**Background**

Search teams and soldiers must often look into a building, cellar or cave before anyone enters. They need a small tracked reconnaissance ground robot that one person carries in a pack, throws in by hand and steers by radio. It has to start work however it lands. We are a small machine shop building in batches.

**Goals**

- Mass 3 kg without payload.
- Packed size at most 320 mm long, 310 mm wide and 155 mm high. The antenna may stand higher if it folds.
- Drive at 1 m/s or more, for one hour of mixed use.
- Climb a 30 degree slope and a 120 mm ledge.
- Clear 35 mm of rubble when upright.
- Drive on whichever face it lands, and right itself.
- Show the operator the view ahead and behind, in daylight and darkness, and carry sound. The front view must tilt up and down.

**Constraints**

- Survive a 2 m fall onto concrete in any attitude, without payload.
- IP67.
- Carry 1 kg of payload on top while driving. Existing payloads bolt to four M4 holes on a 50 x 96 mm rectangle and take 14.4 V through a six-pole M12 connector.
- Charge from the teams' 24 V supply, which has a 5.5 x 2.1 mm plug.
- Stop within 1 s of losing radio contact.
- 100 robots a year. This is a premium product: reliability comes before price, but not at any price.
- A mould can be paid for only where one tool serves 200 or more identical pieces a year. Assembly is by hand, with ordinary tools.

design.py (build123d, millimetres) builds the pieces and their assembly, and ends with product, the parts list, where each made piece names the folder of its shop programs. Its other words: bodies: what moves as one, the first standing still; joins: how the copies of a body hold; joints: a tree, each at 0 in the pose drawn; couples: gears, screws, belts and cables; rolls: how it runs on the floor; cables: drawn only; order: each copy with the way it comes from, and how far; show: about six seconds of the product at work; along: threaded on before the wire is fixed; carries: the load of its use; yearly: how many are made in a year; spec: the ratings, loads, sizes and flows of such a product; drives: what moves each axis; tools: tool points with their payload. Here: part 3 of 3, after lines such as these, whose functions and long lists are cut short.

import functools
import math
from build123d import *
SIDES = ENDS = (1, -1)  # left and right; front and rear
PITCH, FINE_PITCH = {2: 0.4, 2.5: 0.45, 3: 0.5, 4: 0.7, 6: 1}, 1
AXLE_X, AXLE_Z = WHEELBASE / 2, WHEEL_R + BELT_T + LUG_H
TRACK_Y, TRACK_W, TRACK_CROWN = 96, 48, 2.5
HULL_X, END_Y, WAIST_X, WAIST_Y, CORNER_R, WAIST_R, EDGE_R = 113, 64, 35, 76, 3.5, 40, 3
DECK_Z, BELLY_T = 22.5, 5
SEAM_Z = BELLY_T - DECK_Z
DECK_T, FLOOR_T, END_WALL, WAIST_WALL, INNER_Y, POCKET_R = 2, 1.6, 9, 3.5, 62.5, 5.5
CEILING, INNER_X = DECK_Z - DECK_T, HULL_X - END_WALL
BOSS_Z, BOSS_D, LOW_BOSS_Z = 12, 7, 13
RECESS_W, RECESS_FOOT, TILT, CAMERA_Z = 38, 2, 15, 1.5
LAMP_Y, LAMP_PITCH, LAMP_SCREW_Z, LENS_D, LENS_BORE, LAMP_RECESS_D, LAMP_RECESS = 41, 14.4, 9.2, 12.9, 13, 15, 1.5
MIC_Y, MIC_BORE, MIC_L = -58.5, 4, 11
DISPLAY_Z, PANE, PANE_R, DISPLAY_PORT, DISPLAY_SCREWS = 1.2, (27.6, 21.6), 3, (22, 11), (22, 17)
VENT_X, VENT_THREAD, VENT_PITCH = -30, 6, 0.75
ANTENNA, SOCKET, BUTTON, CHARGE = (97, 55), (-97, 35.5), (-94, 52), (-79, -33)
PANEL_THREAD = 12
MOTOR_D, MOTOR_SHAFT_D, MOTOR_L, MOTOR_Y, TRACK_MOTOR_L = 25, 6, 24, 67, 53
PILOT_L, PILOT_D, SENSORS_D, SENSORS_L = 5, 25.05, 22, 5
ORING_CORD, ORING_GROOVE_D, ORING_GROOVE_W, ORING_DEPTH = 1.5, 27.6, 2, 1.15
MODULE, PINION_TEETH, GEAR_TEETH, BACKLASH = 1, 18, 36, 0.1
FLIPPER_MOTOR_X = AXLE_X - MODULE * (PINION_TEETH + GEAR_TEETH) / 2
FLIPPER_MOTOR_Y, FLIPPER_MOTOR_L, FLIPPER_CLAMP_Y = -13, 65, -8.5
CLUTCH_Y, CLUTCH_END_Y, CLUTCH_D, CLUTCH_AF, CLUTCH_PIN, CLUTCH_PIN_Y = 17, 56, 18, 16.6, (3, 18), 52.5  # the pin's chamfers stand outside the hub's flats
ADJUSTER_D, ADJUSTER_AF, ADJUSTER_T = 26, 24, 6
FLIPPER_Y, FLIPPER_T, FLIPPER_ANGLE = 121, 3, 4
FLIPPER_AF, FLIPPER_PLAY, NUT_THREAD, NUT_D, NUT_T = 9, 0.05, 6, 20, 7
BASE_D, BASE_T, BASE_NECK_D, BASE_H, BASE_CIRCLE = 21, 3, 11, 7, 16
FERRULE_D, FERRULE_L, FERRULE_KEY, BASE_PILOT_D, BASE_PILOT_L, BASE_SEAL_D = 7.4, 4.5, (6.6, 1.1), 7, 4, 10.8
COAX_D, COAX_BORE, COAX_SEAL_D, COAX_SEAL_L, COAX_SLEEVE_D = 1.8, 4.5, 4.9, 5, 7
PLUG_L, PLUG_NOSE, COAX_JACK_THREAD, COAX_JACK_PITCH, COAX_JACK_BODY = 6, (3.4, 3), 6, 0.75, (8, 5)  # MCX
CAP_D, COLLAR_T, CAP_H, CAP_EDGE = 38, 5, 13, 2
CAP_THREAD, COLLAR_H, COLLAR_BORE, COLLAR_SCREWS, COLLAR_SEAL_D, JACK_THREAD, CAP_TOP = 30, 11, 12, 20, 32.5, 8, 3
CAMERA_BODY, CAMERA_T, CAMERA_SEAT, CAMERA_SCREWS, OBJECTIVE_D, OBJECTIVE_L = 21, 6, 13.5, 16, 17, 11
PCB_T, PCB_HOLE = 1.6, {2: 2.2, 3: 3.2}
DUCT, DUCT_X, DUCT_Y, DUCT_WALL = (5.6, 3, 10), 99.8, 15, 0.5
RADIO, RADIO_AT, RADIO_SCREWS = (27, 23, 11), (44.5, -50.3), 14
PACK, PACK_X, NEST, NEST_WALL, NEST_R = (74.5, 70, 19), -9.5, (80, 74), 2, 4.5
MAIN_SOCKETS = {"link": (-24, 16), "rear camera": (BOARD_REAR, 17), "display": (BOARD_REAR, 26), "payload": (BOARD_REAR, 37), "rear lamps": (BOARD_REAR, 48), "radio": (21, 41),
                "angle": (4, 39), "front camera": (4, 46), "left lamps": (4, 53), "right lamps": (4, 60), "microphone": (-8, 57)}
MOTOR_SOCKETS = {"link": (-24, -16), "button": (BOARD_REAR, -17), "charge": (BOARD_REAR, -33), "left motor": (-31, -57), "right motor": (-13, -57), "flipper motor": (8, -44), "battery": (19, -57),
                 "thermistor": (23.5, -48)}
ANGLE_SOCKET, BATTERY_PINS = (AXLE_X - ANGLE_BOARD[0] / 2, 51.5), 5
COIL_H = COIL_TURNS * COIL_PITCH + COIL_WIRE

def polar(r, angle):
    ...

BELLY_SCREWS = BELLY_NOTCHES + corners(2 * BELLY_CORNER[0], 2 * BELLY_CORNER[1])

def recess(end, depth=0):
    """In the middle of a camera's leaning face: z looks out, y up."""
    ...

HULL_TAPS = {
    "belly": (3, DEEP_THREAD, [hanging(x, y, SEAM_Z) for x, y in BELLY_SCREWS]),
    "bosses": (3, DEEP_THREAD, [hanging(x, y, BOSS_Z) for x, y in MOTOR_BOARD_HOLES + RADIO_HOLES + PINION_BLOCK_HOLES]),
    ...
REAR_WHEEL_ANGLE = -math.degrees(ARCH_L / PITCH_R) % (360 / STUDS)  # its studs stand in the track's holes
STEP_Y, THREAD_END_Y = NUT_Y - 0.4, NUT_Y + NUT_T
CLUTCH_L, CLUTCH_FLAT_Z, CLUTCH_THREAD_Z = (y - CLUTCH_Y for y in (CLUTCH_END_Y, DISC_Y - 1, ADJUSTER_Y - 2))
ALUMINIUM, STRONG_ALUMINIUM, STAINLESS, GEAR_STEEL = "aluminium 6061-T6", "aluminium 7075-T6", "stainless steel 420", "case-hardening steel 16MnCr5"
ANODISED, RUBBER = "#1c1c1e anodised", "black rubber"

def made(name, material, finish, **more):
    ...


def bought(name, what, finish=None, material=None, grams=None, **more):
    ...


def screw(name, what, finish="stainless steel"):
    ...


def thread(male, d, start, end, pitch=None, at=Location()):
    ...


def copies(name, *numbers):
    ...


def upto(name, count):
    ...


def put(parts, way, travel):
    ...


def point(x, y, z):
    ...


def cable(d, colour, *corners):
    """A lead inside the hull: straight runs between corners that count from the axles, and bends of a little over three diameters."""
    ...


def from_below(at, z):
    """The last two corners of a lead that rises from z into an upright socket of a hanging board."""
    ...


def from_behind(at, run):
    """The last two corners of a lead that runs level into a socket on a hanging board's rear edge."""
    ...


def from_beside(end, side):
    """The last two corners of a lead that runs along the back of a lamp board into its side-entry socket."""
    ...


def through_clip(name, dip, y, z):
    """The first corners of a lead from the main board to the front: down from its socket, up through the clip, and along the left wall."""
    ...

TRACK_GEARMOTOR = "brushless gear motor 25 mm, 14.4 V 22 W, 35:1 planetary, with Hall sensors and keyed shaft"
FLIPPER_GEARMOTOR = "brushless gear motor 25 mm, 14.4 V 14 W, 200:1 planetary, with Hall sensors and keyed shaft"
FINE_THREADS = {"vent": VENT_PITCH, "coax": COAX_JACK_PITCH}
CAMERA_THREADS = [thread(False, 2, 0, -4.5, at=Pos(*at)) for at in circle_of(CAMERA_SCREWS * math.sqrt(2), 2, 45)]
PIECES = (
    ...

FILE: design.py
    made("Hull", ALUMINIUM, ANODISED, threads=[thread(False, d, 0, -depth, FINE_THREADS.get(name), at) for name, (d, depth, places) in HULL_TAPS.items() for at in places])
    | made("Belly plate", ALUMINIUM, ANODISED)
    | made("Bezel", ALUMINIUM, "#2a2a2c anodised")
    | made("Camera window", "PC", "clear")
    | made("Display window", "PC", "clear")
    | made("Camera cradle", "PA12", "black plastic")
    | made("Antenna base", ALUMINIUM, ANODISED)
    | made("Antenna spring", "stainless spring steel 301", "blackened steel")
    | made("Charge collar", "acetal (POM)", "black plastic", threads=[thread(True, CAP_THREAD, COLLAR_T + ORING_GROOVE_W, COLLAR_H)])
    | made("Charge cap", "acetal (POM)", "black plastic", threads=[thread(False, CAP_THREAD, ORING_GROOVE_W, CAP_H - CAP_TOP - 2)])
    | made("Motor saddle", ALUMINIUM, "aluminium")
    | made("Motor cap", ALUMINIUM, "aluminium")
    | made("Coupling hub", STRONG_ALUMINIUM, "aluminium")
    | made("Spider", "TPU", "#c8641e plastic")
    | made("Drive axle", STAINLESS, "stainless steel")
    | made("Drive housing", ALUMINIUM, ANODISED)
    | made("Drive core", STRONG_ALUMINIUM, ANODISED)
    | made("Idler core", ALUMINIUM, ANODISED)
    | made("Wheel", "TPU", "#202022 plastic")
    | made("Track", "rubber NR", "#2c2c2e rubber")
    | made("Pinion", GEAR_STEEL, "steel")
    | made("Gear", GEAR_STEEL, "steel")
    | made("Flipper shaft", STAINLESS, "stainless steel", threads=[thread(True, NUT_THREAD, s * (STEP_Y + 1.6), s * THREAD_END_Y) for s in SIDES])
    | made("Pinion block", ALUMINIUM, "aluminium")
    | made("Clutch hub", "alloy steel 42CrMo4", "blackened steel", threads=[thread(True, CLUTCH_D, CLUTCH_THREAD_Z, CLUTCH_L)])
    | made("Clutch disc", "alloy steel 42CrMo4", "blackened steel")
    | made("Clutch adjuster", "brass C360", "brass", threads=[thread(False, CLUTCH_D, 0, ADJUSTER_T)])
    | made("Flipper housing", ALUMINIUM, ANODISED)
    | made("Idler spacer", ALUMINIUM, "aluminium")
    | made("Idler race spacer", ALUMINIUM, "aluminium")
    | made("Flipper sleeve", ALUMINIUM, ANODISED)
    | made("Left flipper", STRONG_ALUMINIUM, "aluminium")
    | made("Right flipper", STRONG_ALUMINIUM, "aluminium")
    | made("Hand nut", ALUMINIUM, ANODISED, threads=[thread(False, NUT_THREAD, 0, NUT_T)])
    | made("Battery strap", "aluminium 5052-H32", "aluminium")
    | made("Battery tray", "PA12", "black plastic")
    | made("Battery pad", "foam", "dark grey foam")
    | made("Main board", "FR4", "green plastic")
    | made("Motor board", "FR4", "green plastic")
    | made("Angle board", "FR4", "green plastic")
    | made("Lamp board", "FR4", "white plastic")
    | bought("Track motor", TRACK_GEARMOTOR, "steel", "steel", 105)
    | bought("Track motor shaft", TRACK_GEARMOTOR, "steel", "steel", 3)
    | bought("Flipper motor", FLIPPER_GEARMOTOR, "steel", "steel", 125)
    | bought("Flipper motor shaft", FLIPPER_GEARMOTOR, "steel", "steel", 5)
    | bought("Axle bush", "flanged plain bush ISO 3547 10 x 12 x 7, bronze lined with PTFE", "bronze", "bronze", 3)
    | bought("Shaft bush", "flanged plain bush ISO 3547 12 x 14 x 9, bronze lined with PTFE", "bronze", "bronze", 4)
    | bought("Pinion bush", "plain bush ISO 3547 6 x 8 x 6, bronze lined with PTFE", "bronze", "bronze", 1)
    | bought("Shaft bearing inner", "BEARING 6001") | bought("Shaft bearing outer", "BEARING 6001")
    | bought("Axle seal", "radial shaft seal 10 x 22 x 4, two lips, stainless spring", RUBBER, "rubber NBR", 2)
    | bought("Shaft seal", "radial shaft seal 12 x 22 x 5, two lips, stainless spring", RUBBER, "rubber NBR", 2.5)
    | bought("Shaft buffer", "polyurethane buffer ring 12.5 x 20 x 5.2, 90 Shore A", "#c8641e rubber", "TPU", 1.2)
    | bought("Track ply", "endless woven polyester tape 6 x 0.4, rubberised", "black fabric", "fabric", 2)
    | bought("Clutch lining", "dry friction washer 18.2 x 32 x 1.5, organic", "#5a4a38 plastic", "phenolic laminate", 1.5)
    | bought("Clutch spring", "disc spring DIN 2093 C 35.5 x 18.3 x 0.9", "blackened steel", "spring steel", 5)
    | bought("Clutch pin", "spring pin ISO 8752 3 x 18", "blackened steel", "spring steel", 0.6)
    | bought("Pinion block dowel", "ISO2338 3x8")
    | bought("Axle shim", "shim ring DIN 988 10 x 16 x 0.5", "steel", "steel", 0.5)
    | bought("Axle circlip", "circlip DIN 471 10 x 1", "blackened steel", "spring steel", 0.4, flexible=True)
    | bought("Shaft circlip", "circlip DIN 471 12 x 1, stainless", "stainless steel", "stainless spring steel 301", 0.5, flexible=True)
    | bought("Core circlip", "spiral retaining ring without lugs, for DIN 472 groove 28 x 1.2", "stainless steel", "stainless spring steel 301", 1.8, flexible=True)
    | bought("Thrust washer", "hardened thrust washer 12 x 20 x 2", "steel", "steel", 3.1)
    | bought("Wheel washer", "ISO7089 M8", "stainless steel", "stainless steel 304")
    | bought("Wheel cotter", "spring cotter clip (R-clip), 1.6 mm, stainless", "stainless steel", "stainless spring steel 301", 0.7, flexible=True)
    | bought("Flipper cotter", "spring cotter clip (R-clip), 1.2 mm, stainless", "stainless steel", "stainless spring steel 301", 0.4, flexible=True)
    | bought("Housing O-ring", "ORING 27.5x1.5") | bought("Cap seal", "ORING 27.5x1.5") | bought("Collar seal", "ORING 31x1.5") | bought("Antenna seal", "ORING 7x1.5")
    | bought("Screw seal", "bonded seal for M4, 4.5 x 7 x 1, stainless ring with NBR lip", "blackened steel", "stainless steel 304", 0.15)
    | bought("Belly cord", "O-ring cord 2 mm, silicone, spliced endless", "#a03c28 rubber", "silicone", 2.5)
    | bought("Coax seal", "single-wire seal, silicone, for a 1.8 mm lead in a 4.5 mm bore", RUBBER, "silicone", 0.1)
    | bought("Coax sleeve", "silicone tube 2 x 7, black", RUBBER, "silicone", 1)
    | bought("Coax plug", "MCX crimp plug, 50 ohm, for a 1.8 mm lead", "brass", "brass", 0.8)
    | bought("Coax jack", "MCX panel jack M6 x 0.75, 50 ohm, IP67, with seal and MMCX pigtail", "brass", "brass", 3, threads=[thread(True, COAX_JACK_THREAD, 0, DECK_Z - BOSS_Z - BASE_PILOT_L - 0.5, COAX_JACK_PITCH)])
    | bought("Ring magnet", "diametric ring magnet 17 x 14 x 6", "nickel", "steel", 3.2)
    | bought("Camera", "low-light board camera 21 x 21, 5 V 0.6 W, wide-angle lens, CVBS", "#301a20 plastic", "ABS", 8, threads=CAMERA_THREADS)
    | bought("Lamp lens", "frosted collimator lens 13 mm", "#b9b8ac plastic", "acrylic", 0.7)
    | bought("Microphone", "electret microphone in a 4 mm sleeve with waterproof membrane, 3.3 V", "white plastic", "ABS", 0.2)
    | bought("Display", "OLED display module 0.83 in, 96 x 39, 3.3 V 0.1 W, I2C", "#18222c plastic", "glass", 3)
    | bought("Radio", "video and data radio module 2.4 GHz, 5 V 3 W, aluminium case", "aluminium", "aluminium", 16)
    | bought("Whip", "whip antenna 2.4 GHz, 50 ohm, with ferrule and coax tail", "#1c1c1e plastic", "TPU", 14)
    | bought("Battery", "lithium-ion battery pack 4S1P 18650, 14.4 V 50 Wh, with protection board and thermistor", "#2858a8 plastic", "steel", 200)
    | bought("Thermal pad", "thermal gap pad 1.2 mm, self-adhesive", "#8ea0b4 rubber", "silicone", 1)
    | bought("Cable clip", "nylon P-clip 5.6 mm", "white plastic", "PA6", 0.3)
    | bought("Lead clip", "self-adhesive nylon clip for flat runs, 5 x 2 mm", "white plastic", "PA6", 0.1)
    | bought("Vent", "membrane vent M6 x 0.75, IP67, with seal", "black plastic", "PA6", 1, threads=[thread(True, VENT_THREAD, 0, -WAIST_WALL, VENT_PITCH)])
    | bought("Payload socket", "circular panel socket M12 x 1, 6 poles, IP67, with seal", "#26261f paint", "aluminium", 9, threads=[thread(True, PANEL_THREAD, 0, -9), thread(True, PANEL_THREAD, 11, 18)])
    | bought("Socket cap", "protective cap M12 x 1", "nickel", "brass", 6, threads=[thread(False, PANEL_THREAD, 0, 8)])
    | bought("Power button", "latching push button M12 x 1, 24 V 0.2 A, IP67, with seal", "#38383a paint", "aluminium", 5, threads=[thread(True, PANEL_THREAD, 0, -9)])
    | bought("Charge jack", "JACK 5.5x2.1")

    | bought("Cradle insert", "INSERT M4x6") | bought("Strap nut", "CLINCH M3")
    | screw("Belly screw", "ISO4762 M3x8") | screw("Housing screw", "ISO4762 M3x8") | screw("Collar screw", "ISO4762 M3x8")
    | screw("Clamp screw", "ISO4762 M2.5x12") | screw("Saddle screw", "ISO4762 M2.5x6") | screw("Radio screw", "ISO4762 M3x16") | screw("Pinion block screw", "ISO4762 M3x25")
    | screw("Main board screw", "ISO4762 M3x12") | screw("Motor board screw", "ISO4762 M3x6")
    | screw("Cradle screw", "ISO4762 M4x8", "blackened steel") | screw("Antenna screw", "ISO4762 M2.5x8")
    | screw("Lamp screw", "ISO4762 M2x10") | screw("Display screw", "ISO4762 M2x8") | screw("Camera screw", "ISO4762 M2x6") | screw("Angle board screw", "ISO4762 M2x6")
    | screw("Bezel screw", "ISO10642 M2x5") | screw("Strap screw", "ISO10642 M3x10")
    | bought("Hub set screw", "ISO4026 M3x5") | bought("Pinion set screw", "ISO4026 M3x4") | bought("Adjuster set screw", "ISO4026 M3x5")
)
# Two disc springs press the gear between dry linings with 780 N: at a friction of 0.4 and a radius of 12.9 it slips at 8 N m, set by the ring. The teeth run on a dry lacquer, so no grease reaches the linings.
# A landing of 3.6 kN on one wheel puts under 100 MPa on the plain bushes, of the 250 that they bear. A blow on an end of the flipper shaft squeezes a buffer against the far bush's flange; the shaft has room to give 2.5.
# The whip folds flat with 0.27 N m and 820 MPa in its spring's 7.7 free turns. The lip seals go on back first, over a fitting sleeve; they and the charge cap's O-ring are greased.
BODIES = {"hull": ["Hull-1"], "charge cap": ["Charge cap-1"], "pinion": ["Pinion-1", "Flipper motor shaft-1", "Pinion set screw-1"],
          "flippers": ["Flipper shaft-1", "Gear-1", "Clutch hub-1", "Clutch pin-1", "Clutch disc-1", "Clutch adjuster-1", "Adjuster set screw-1", "Ring magnet-1", "Left flipper-1", "Right flipper-1", *upto("Shaft bearing inner", 4),
                       *[c for name in ("Clutch lining", "Clutch spring", "Thrust washer", "Shaft buffer", "Shaft circlip", "Idler spacer", "Flipper sleeve", "Hand nut", "Flipper cotter") for c in upto(name, 2)]]}
JOINS = [["Ring magnet-1", "Flipper shaft-1", "glue"], ["Microphone-1", "Hull-1", "glue"], ["Display window-1", "Hull-1", "glue"], ["Battery pad-1", "Belly plate-1", "glue"],
         ["Antenna spring-1", "Antenna base-1", "glue"], ["Whip-1", "Antenna spring-1", "glue"], ["Coax seal-1", "Antenna base-1", "press"], ["Coax plug-1", "Antenna base-1", "glue"],
         ["Battery tray-1", "Belly plate-1", "glue"], ["Pinion bush-1", "Pinion block-1", "press"], ["Pinion block dowel-1", "Hull-1", "press"], ["Clutch pin-1", "Flipper shaft-1", "press"], ["Clutch pin-1", "Clutch hub-1", "press"],
         *[[motor, f"Motor cap-{k}", "clamp"] for k, motor in enumerate(("Track motor-1", "Track motor-2", "Flipper motor-1", "Flipper motor-1"), 1)], ["Thermal pad-1", "Hull-1", "glue"],
         *[[c, "Hull-1", "glue"] for c in upto("Lamp lens", 6) + upto("Camera window", 2) + upto("Lead clip", 2)], *[[c, "Battery strap-1", "press"] for c in upto("Strap nut", 2)],
         *[[f"Cradle insert-{k + 1}", f"Camera cradle-{k // 2 + 1}", "press"] for k in range(4)]]  # set in hot
# Screws whose holes reach the outside are set in thread sealant. All others take medium threadlocker, which is not listed
JOINS += [[c, "Hull-1", "glue"] for c in upto("Main board screw", 6) + upto("Lamp screw", 12)] + [[c, "Belly plate-1", "glue"] for c in upto("Strap screw", 2)]
JOINTS = [{"name": "flippers", "type": "hinge", "on": "hull", "moves": "flippers", "at": point(AXLE_X, 0, 0), "axis": [0, 1, 0]},
          {"name": "pinion", "type": "hinge", "on": "hull", "moves": "pinion", "at": point(FLIPPER_MOTOR_X, 0, 0), "axis": [0, 1, 0]},
          {"name": "charge cap", "type": "screw", "on": "hull", "moves": "charge cap", "at": point(*CHARGE, DECK_Z), "axis": [0, 0, 1], "pitch": FINE_PITCH, "range": [0, 360 * (COLLAR_H - COLLAR_T)],
           "comes_out": True, "holds_by": ["Cap seal-1", "Charge cap-1"]}]
COUPLES = [{"follows": "pinion", "drive": "flippers", "ratio": -GEAR_TEETH / PINION_TEETH, "between": ["Pinion-1", "Gear-1"]}]
DRIVES = [{"joint": "flippers", "by": ["Flipper motor-1", "Flipper motor shaft-1"], "rated": 4.6, "peak": 8, "speed": 105, "brake": False}]
UPWARDS, DOWNWARDS = (0, 0, 1), (0, 0, -1)
DRIVE_STEPS, HOUSING_STEPS, WHEEL_STEPS = [], [], []
for n, (side, hand) in enumerate(zip(SIDES, ("left", "right")), 1):
    own = lambda *names: [f"{name}-{n}" for name in names]
    out, back = (0, side, 0), (0, -side, 0)
    axle_bushes, plies = (copies(name, 2 * n - 1, 2 * n) for name in ("Axle bush", "Track ply"))
    idler_bearings = [[f"Shaft bearing {part}-{2 * n - 1 + k}" for part in ("inner", "outer")] for k in range(2)]
    idler_wheel, flange_screws = f"Wheel-{n + 2}", range(8 * n - 7, 8 * n + 1)
    BODIES[f"{hand} drive"] = own("Drive axle", "Track motor shaft", "Coupling hub", "Hub set screw", "Spider", "Axle shim", "Axle circlip", "Drive core", "Wheel", "Wheel washer", "Wheel cotter")
    BODIES[f"{hand} idler"] = own("Idler core", "Idler race spacer", "Core circlip") + [idler_wheel] + [b[1] for b in idler_bearings]
    JOINS += [own("Wheel", "Drive core") + ["overmould"], [idler_wheel, *own("Idler core"), "overmould"], *[[*own("Track"), c, "overmould"] for c in plies],
              own("Axle seal", "Drive housing") + ["press"], own("Shaft seal", "Flipper housing") + ["press"], own("Shaft bush", "Flipper housing") + ["press"],
              own("Axle circlip", "Drive axle") + ["snap"], own("Core circlip", "Idler core") + ["snap"], [*own("Shaft circlip"), "Flipper shaft-1", "snap"],
              own("Wheel cotter", "Drive axle") + ["clamp"], [*own("Flipper cotter"), "Flipper shaft-1", "clamp"],
              *[[b, *own("Drive housing"), "press"] for b in axle_bushes], *[[b[1], *own("Idler core"), "glue"] for b in idler_bearings]]
    JOINTS += [{"name": f"{hand} track", "type": "hinge", "on": "hull", "moves": f"{hand} drive", "at": point(-AXLE_X, side * TRACK_Y, 0), "axis": [0, 1, 0]},
               {"name": f"{hand} idler", "type": "hinge", "on": "hull", "moves": f"{hand} idler", "at": point(AXLE_X, side * TRACK_Y, 0), "axis": [0, 1, 0]}]
    COUPLES.append({"follows": f"{hand} idler", "drive": f"{hand} track", "between": [idler_wheel, *own("Wheel")], "belt": f"Track-{n}"})
    DRIVES.append({"joint": f"{hand} track", "by": own("Track motor", "Track motor shaft"), "rated": 0.8, "peak": 1.5, "speed": 1230, "brake": False})
    ahead, up = polar(1, REAR_WHEEL_ANGLE)
    DRIVE_STEPS += [
        {"group": f"{hand} motor", "steps": [{"put": own("Track motor", "Track motor shaft")}, put(own("Coupling hub"), out, 20), put(own("Hub set screw"), (-ahead, 0, -up), 10), put(own("Spider"), out, 10)]},
        put(f"@{hand} motor", out, 70),
        {"group": f"{hand} axle", "steps": [{"put": own("Drive housing")}, put(axle_bushes[0], back, 30), put(axle_bushes[1], out, 20), put(own("Drive axle"), back, 60),
                                            put(own("Axle shim"), out, 28), put(own("Axle circlip"), out, 25), put(own("Axle seal"), out, 25), put(f"Housing O-ring-{2 * n}", back, 10)]},
        put(f"@{hand} axle", out, 25), put(copies("Housing screw", *flange_screws[4:]), out, 12)]
    HOUSING_STEPS += [
        {"group": f"{hand} bearing", "steps": [{"put": own("Flipper housing")}, put(own("Shaft bush"), back, 12), put(own("Shaft seal"), out, 10), put(f"Housing O-ring-{2 * n - 1}", back, 10)]},
        put(own("Thrust washer"), out, 82), put(own("Shaft buffer"), out, 80), put(f"@{hand} bearing", out, 75), put(copies("Housing screw", *flange_screws[:4]), out, 12)]
    ahead, up = polar(1, 270 - FLIPPER_ANGLE)
    WHEEL_STEPS += [
        {"group": f"{hand} wheel", "steps": [{"put": own("Drive core")}, {"put": own("Wheel"), "in_place": "poured"}]},
        {"group": f"{hand} idler wheel", "steps": [{"put": own("Idler core")}, {"put": [idler_wheel], "in_place": "poured"}, put(idler_bearings[1], back, 40), put(own("Idler race spacer", "Idler spacer"), back, 30),
                                                   put(idler_bearings[0], back, 25), put(own("Core circlip"), back, 20)]},
        {"group": f"{hand} running gear", "steps": [{"put": [f"@{hand} wheel", f"@{hand} idler wheel"]}, {"put": plies, "in_place": "wound"}, {"put": own("Track"), "in_place": "wound"}]},
        put(own("Shaft circlip"), out, 55), put(f"@{hand} running gear", out, 70), put(own("Wheel washer"), out, 10),
        put(own("Wheel cotter"), (-polar(1, REAR_WHEEL_ANGLE)[0], 0, -polar(1, REAR_WHEEL_ANGLE)[1]), 8), put(own("Flipper sleeve"), out, 35),
        put(f"{hand.title()} flipper-1", out, 20), put(own("Hand nut"), out, 15), put(own("Flipper cotter"), (-ahead, 0, -up), 12)]

FACE_STEPS = []
for n, end in enumerate(ENDS, 1):
    ahead, up = polar(1, TILT)
    look = (end * ahead, 0, up)
    FACE_STEPS += [put(f"Camera window-{n}", look, 10), put(f"Bezel-{n}", look, 10), put(copies("Bezel screw", *range(4 * n - 3, 4 * n + 1)), look, 8),
                   {"group": f"camera {n}", "steps": [{"put": [f"Camera cradle-{n}"]}, put(copies("Cradle insert", 2 * n - 1, 2 * n), UPWARDS, 10), put(f"Camera-{n}", (-look[0], 0, -up), 20),
                                                     put(copies("Camera screw", 2 * n - 1, 2 * n), look, 14)]},
                   {"put": [f"@camera {n}"], "path": [[-11 * end, 0, 0], [0, 0, -45]]}, put(copies("Screw seal", 2 * n - 1, 2 * n), UPWARDS, 5), put(copies("Cradle screw", 2 * n - 1, 2 * n), UPWARDS, 12)]
PINION_SCREW_WAY = polar(1, FLIPPER_ANGLE * GEAR_TEETH / PINION_TEETH + 180 / PINION_TEETH + 180 - 4 * 360 / PINION_TEETH)
UNDER_SHAFT = (-math.sin(math.radians(FLIPPER_ANGLE)), 0, -math.cos(math.radians(FLIPPER_ANGLE)))
ORDER = [
    {"put": ["Hull-1"]}, put(upto("Lamp lens", 4), (1, 0, 0), 10), put(copies("Lamp lens", 5, 6), (-1, 0, 0), 10), put("Microphone-1", (1, 0, 0), 14), put("Vent-1", (0, 1, 0), 8),
    {"put": upto("Lamp board", 2), "path": [[-14, 0, 0], [0, 0, -35]]}, put(upto("Lamp screw", 8), (-1, 0, 0), 12),
    {"put": ["Lamp board-3", "Display-1"], "path": [[14, 0, 0], [0, 0, -35]]}, put(copies("Lamp screw", 9, 10, 11, 12) + upto("Display screw", 4), (1, 0, 0), 12), put("Display window-1", (-1, 0, 0), 6),
    *FACE_STEPS,
    put("Coax jack-1", DOWNWARDS, 40),
    put(["Payload socket-1", "Power button-1"], UPWARDS, 15), put("Socket cap-1", UPWARDS, 12),
    {"group": "charge port", "steps": [{"put": ["Charge collar-1"]}, put("Charge jack-1", UPWARDS, 16), put("Collar seal-1", DOWNWARDS, 6), put("Cap seal-1", UPWARDS, 12)]},
    put("@charge port", UPWARDS, 10), put(upto("Collar screw", 2), DOWNWARDS, 12), put("Charge cap-1", UPWARDS, 12),
    put("Angle board-1", DOWNWARDS, 35), put(upto("Angle board screw", 2), DOWNWARDS, 10),
    put(upto("Motor saddle", 4), DOWNWARDS, 40), put(upto("Saddle screw", 8), DOWNWARDS, 30), *DRIVE_STEPS,
    {"group": "pinion block", "steps": [{"put": ["Pinion block-1"]}, put("Pinion bush-1", (0, -1, 0), 10)]},
    {"group": "flipper drive", "steps": [{"put": ["Flipper motor-1", "Flipper motor shaft-1"]}, put("Pinion-1", (0, -1, 0), 28), put("Pinion set screw-1", (PINION_SCREW_WAY[0], 0, PINION_SCREW_WAY[1]), 10),
                                         put("@pinion block", (0, -1, 0), 10)]},
    put("Pinion block dowel-1", DOWNWARDS, 35), put("@flipper drive", DOWNWARDS, 35), put(upto("Pinion block screw", 2), DOWNWARDS, 30), put(upto("Motor cap", 4), DOWNWARDS, 25), put(upto("Clamp screw", 8), DOWNWARDS, 25),
    {"group": "clutch", "steps": [{"put": ["Clutch hub-1"]}, *[put(c, (0, -1, 0), CLUTCH_L) for c in ("Clutch lining-1", "Gear-1", "Clutch lining-2", "Clutch disc-1", "Clutch spring-1", "Clutch spring-2", "Clutch adjuster-1")],
                                  put("Adjuster set screw-1", UNDER_SHAFT, 10)]},
    {"put": ["@clutch"], "path": [[0, -1.5, 0], [2.3, 0, 0], [0, 0, -40]]},
    {"group": "shaft", "steps": [{"put": ["Flipper shaft-1"]}, put("Ring magnet-1", (0, 1, 0), 95)]},
    put("@shaft", (0, 1, 0), 220), *HOUSING_STEPS, put("Clutch pin-1", UNDER_SHAFT, 30),
    put(upto("Lead clip", 2), DOWNWARDS, 10), put("Thermal pad-1", DOWNWARDS, 35), put(["Main board-1", "Motor board-1", "Radio-1", "Cable clip-1"], DOWNWARDS, 35),
    put(upto("Main board screw", 6) + upto("Motor board screw", 5) + upto("Radio screw", 2), DOWNWARDS, 20),
    {"group": "strap", "steps": [{"put": ["Battery strap-1"]}, put(upto("Strap nut", 2), UPWARDS, 5)]},
    {"group": "belly", "steps": [{"put": ["Belly plate-1"]}, put("Battery tray-1", UPWARDS, 10), put("Battery pad-1", UPWARDS, 15), put("Battery-1", UPWARDS, 15), put("@strap", UPWARDS, 25), put(upto("Strap screw", 2), DOWNWARDS, 10), put("Belly cord-1", UPWARDS, 6)]},
    put("@belly", DOWNWARDS, 25), put(upto("Belly screw", len(BELLY_SCREWS)), DOWNWARDS, 12), *WHEEL_STEPS,
    {"group": "antenna", "steps": [{"put": ["Antenna base-1"]}, put("Coax seal-1", UPWARDS, 10), put("Antenna spring-1", UPWARDS, 12), put("Coax sleeve-1", UPWARDS, 35), put("Whip-1", UPWARDS, 12),
                                   put("Coax plug-1", DOWNWARDS, 10), put("Antenna seal-1", DOWNWARDS, 10)]},
    put("@antenna", UPWARDS, 10), put(upto("Antenna screw", 4), UPWARDS, 12),
]

# Rails
#   CHARGE  24 V, 0.9 A: from the jack through a damping resistor, a 3 A fuse and a diode to the motor board's charger, which gives the pack 1 A up to 16.7 V, and only while the pack's thermistor reads 0 to 40 C.
#   VBAT  14.4 V, 10 A peak: the pack, behind its protection board; XT30 plug and 10 A fuse on the motor board.
#   VSW   14.4 V, 10 A peak: VBAT behind the MOSFET main switch. The deck button works its gate, so the button is also the stop: it cuts all three drives. It reaches the main board
#         through a 2.5 A fuse and three 1 A contacts of the link, and the payload socket through a 1 A resettable fuse.
#   +5V   2.3 A of 3 A: step-down converter on the main board, for radio, cameras and lamps.
#   +3V3  0.1 A on each board, from a regulator of its own, for controllers and sensors.
# Loads and inputs
#   Track motors, 1.8 A rated and 3.4 A peak, and flipper motor, 1.4 and 2.4 A: one 8 A three-phase driver each on the motor board, which commutates, interlocks its own legs and limits the current.
#     An eight-core lead to a Micro-Fit socket takes three cores of 0.5 mm2 to the windings, and 3.3 V, ground and three signals to the Hall sensors, which the board's controller also counts.
#     The controller brakes by shorting the windings within half a second of radio loss. The link's RUN line wakes the drivers; 1 kilohm pulls it down and nothing up, so a reset or a lost plug switches them off.
#   Flipper angle: MA730 over the ring magnet's end face, by SPI to the main board.  Cameras: 5 V, and video to the main board's video switch.  Lamps: 5 V, white and infrared by a MOSFET each.
#   Display: 3.3 V and I2C.  Microphone: bias, and audio to the radio.  Radio: 5 V, serial, video and audio; its coax ends at a jack in the deck, which the antenna's plug enters as its base is screwed down.
#   Payload socket: VSW, serial and video.  There are no brakes and no fan.
# Plugs on the main board: each pin-out has a plug of its own. JST GH: link 10 poles, radio 7, payload 6, display 4, lamps 3, microphone 2. JST SH: angle 6, cameras 3.
LOW, FRONT_RUN, REAR_RUN, LAMP_PLUG_X, LAMP_ASIDE = -17.5, 93, -94, INNER_X - PCB_T - 2, 11
CAMERA_SIDE, CAMERA_BACK = (recess(1, CAMERA_SEAT + CAMERA_T / 2) * Pos(CAMERA_BODY / 2, 0)).position, recess(-1, CAMERA_SEAT + CAMERA_T).position
HALL_X, HALL_Y = SENSORS_D / 2 - AXLE_X, MOTOR_Y - TRACK_MOTOR_L + SENSORS_L / 2
FLIPPER_HALL_Y = FLIPPER_MOTOR_Y + FLIPPER_MOTOR_L - SENSORS_L / 2
RADIO_Z, RADIO_PLUG, COAX_PLUG = BOSS_Z - RADIO[2], (RADIO_AT[0] + 7.5, RADIO_AT[1] + 6), (RADIO_AT[0] + 7.5, RADIO_AT[1] - 5)
DUCT_Z = SEAM_Z - DUCT[1] / 2
LAMP_RUN, COAX_RUN, MIC_RUN = (DUCT_X + across for across in (-1.6, 0.05, 1.6))


def battery_lead(colour, pin):
    """100 long, by the right wall, so that the belly plate swings open far enough to pull the plug."""
    (x, y), start, wall = MOTOR_SOCKETS["battery"], -26.5 - 1.5 * pin, -62 - 1.5 * pin
    return cable(2.2, colour, (start, -PACK[1] / 2, -14.5), (start, -49, LOW - 2), (start, wall, LOW - 2), (x - 14, wall, LOW - 2), *from_below((x + pin * BATTERY_PINS / 2, y), LOW - 2))


CABLES = [
    battery_lead("red", -1), battery_lead("black", 1),
    cable(1, "white", (-22, -PACK[1] / 2, -14.5), (-22, -49, LOW - 2), (-22, -57.5, LOW - 2), (2, -57.5, LOW - 2), (12, MOTOR_SOCKETS["thermistor"][1], LOW - 2), *from_below(MOTOR_SOCKETS["thermistor"], LOW - 2)),
    cable(1.8, "red", (*CHARGE, DECK_Z + COLLAR_H - 13), (*CHARGE, 14.2), (-60, CHARGE[1], 14.2), *from_behind(MOTOR_SOCKETS["charge"], 8)),
    cable(1.2, "grey", (*BUTTON, DECK_Z - 9), (*BUTTON, LOW - 2), (-53, BUTTON[1], LOW - 2), (-53, -8, LOW - 2), (-51, -12, -8), *from_behind(MOTOR_SOCKETS["button"], 9)),
    cable(3, "black", (HALL_X, HALL_Y, 0), (-54, HALL_Y, 0), (-54, MOTOR_SOCKETS["left motor"][1], -10), *from_below(MOTOR_SOCKETS["left motor"], -10)),
    cable(3, "black", (HALL_X - 0.7, -HALL_Y, -3.8), (-52.5, -HALL_Y, -11), (-52, -50, -14.5), *from_below(MOTOR_SOCKETS["right motor"], -14.5)),
    cable(3, "black", (FLIPPER_MOTOR_X, FLIPPER_HALL_Y, -SENSORS_D / 2), (FLIPPER_MOTOR_X - 5, FLIPPER_HALL_Y - 1, LOW), (42, 34, LOW), (42, MOTOR_SOCKETS["flipper motor"][1], LOW),
          (28, MOTOR_SOCKETS["flipper motor"][1], -10.5), *from_below(MOTOR_SOCKETS["flipper motor"], -10.5)),
    cable(1, "grey", *from_below(MAIN_SOCKETS["link"], 1)[::-1], *from_below(MOTOR_SOCKETS["link"], 1)),
    cable(1.6, "grey", tuple(CAMERA_BACK), (-76, 0, -6), *from_behind(MAIN_SOCKETS["rear camera"], 9)),
    cable(1.6, "grey", (3 - INNER_X, -LAMP_Y, DISPLAY_Z), (REAR_RUN, -LAMP_Y, DISPLAY_Z), (REAR_RUN, -LAMP_Y, LOW), (-58, -LAMP_Y, LOW), (-55, MAIN_SOCKETS["display"][1], LOW), *from_behind(MAIN_SOCKETS["display"], 10)),
    cable(2.4, "grey", (*SOCKET, DECK_Z - 9), (*SOCKET, LOW + 1), (-58, SOCKET[1], LOW + 1), *from_behind(MAIN_SOCKETS["payload"], 13)),
    cable(1.4, "grey", *from_beside(-1, 1)[::-1], (-LAMP_PLUG_X, LAMP_Y + LAMP_ASIDE, LOW + 1), (REAR_RUN + 1, LAMP_Y + 2, LOW + 1), (-58, MAIN_SOCKETS["rear lamps"][1], LOW + 1), *from_behind(MAIN_SOCKETS["rear lamps"], 13)),
    cable(2, "grey", *from_below(MAIN_SOCKETS["radio"], -14.3)[::-1], (RADIO_PLUG[0] - 2, MAIN_SOCKETS["radio"][1], -14.3), (RADIO_PLUG[0], 28, LOW - 1), (*RADIO_PLUG, LOW - 1), (*RADIO_PLUG, RADIO_Z)),
    cable(COAX_D, "#b07840", (*COAX_PLUG, RADIO_Z), (*COAX_PLUG, DUCT_Z), (COAX_RUN, COAX_PLUG[1], DUCT_Z), (COAX_RUN, 40, DUCT_Z), (*ANTENNA, DUCT_Z), (*ANTENNA, BOSS_Z - COAX_JACK_BODY[1])),
    cable(COAX_D, "black", (*ANTENNA, DECK_Z - BASE_PILOT_L), (*ANTENNA, DECK_Z + BASE_H + COIL_H - FERRULE_L)),
    cable(1.6, "grey", *through_clip("angle", -4, -1.6, 0.6), (58, ANGLE_SOCKET[1] + 2.5, BOSS_Z - PCB_T - 1.5), (63, ANGLE_SOCKET[1], BOSS_Z - PCB_T - 1.5),
          (ANGLE_SOCKET[0] + 1, ANGLE_SOCKET[1], BOSS_Z - PCB_T - 1.5)),
    cable(1.6, "grey", *through_clip("front camera", -3, -1, -1.3), (70, 55, -10), (CAMERA_SIDE.X, 55, -10), (CAMERA_SIDE.X, 24, CAMERA_SIDE.Z), tuple(CAMERA_SIDE)),
    cable(1.4, "grey", *through_clip("left lamps", -2, 0.9, -1.4), (70, 57, -12.5), (FRONT_RUN, 57, -12.5), (FRONT_RUN, LAMP_Y - LAMP_ASIDE, -12.5), *from_beside(1, 1)),
    cable(1.4, "grey", *through_clip("right lamps", -5, 0.2, 1), (52, 59, 4), (64, 58.6, -16), (80, 52, DUCT_Z), (LAMP_RUN, 30, DUCT_Z), (LAMP_RUN, -LAMP_Y - LAMP_ASIDE, DUCT_Z), *from_beside(1, -1)),
    cable(1.2, "grey", *through_clip("microphone", -11, 1.8, 0), (52, 60.8, 2), (66, 60.3, DUCT_Z), (MIC_RUN, 59.5, DUCT_Z), (MIC_RUN, -50, DUCT_Z), (FRONT_RUN + 3, MIC_Y, -11), (FRONT_RUN + 3, MIC_Y, 0), (HULL_X - MIC_L, MIC_Y, 0)),
]

product = {
    "name": "Throwable tracked reconnaissance robot",
    "yearly": 100,
    "pieces": PIECES,
    "bodies": BODIES,
    "joins": JOINS,
    "joints": JOINTS,
    "couples": COUPLES,
    "drives": DRIVES,
    "rolls": {"along": [1, 0, 0], "wheels": [["left track", "Wheel-1"], ["right track", "Wheel-2"]]},
    "tools": [{"on": "Hull-1", "at": point(0, 0, DECK_Z), "payload_kg": 1}],
    "carries": [{"on": ["Hull-1"], "newtons": 10}],
    "cables": CABLES,
    "order": ORDER,
    "show": [{"light": True, "move": {"roll": 300}, "seconds": 1.5}, {"move": {"flippers": 150}, "seconds": 1.5}, {"move": {"roll": 450}, "seconds": 1},
             {"move": {"flippers": 190}, "seconds": 0.5}, {"move": {"roll": 0, "flippers": 0}, "seconds": 2}],
    "spec": {"grams": 3000, "volts": 14.4, "ip": 67, "run_hours": 1},
}
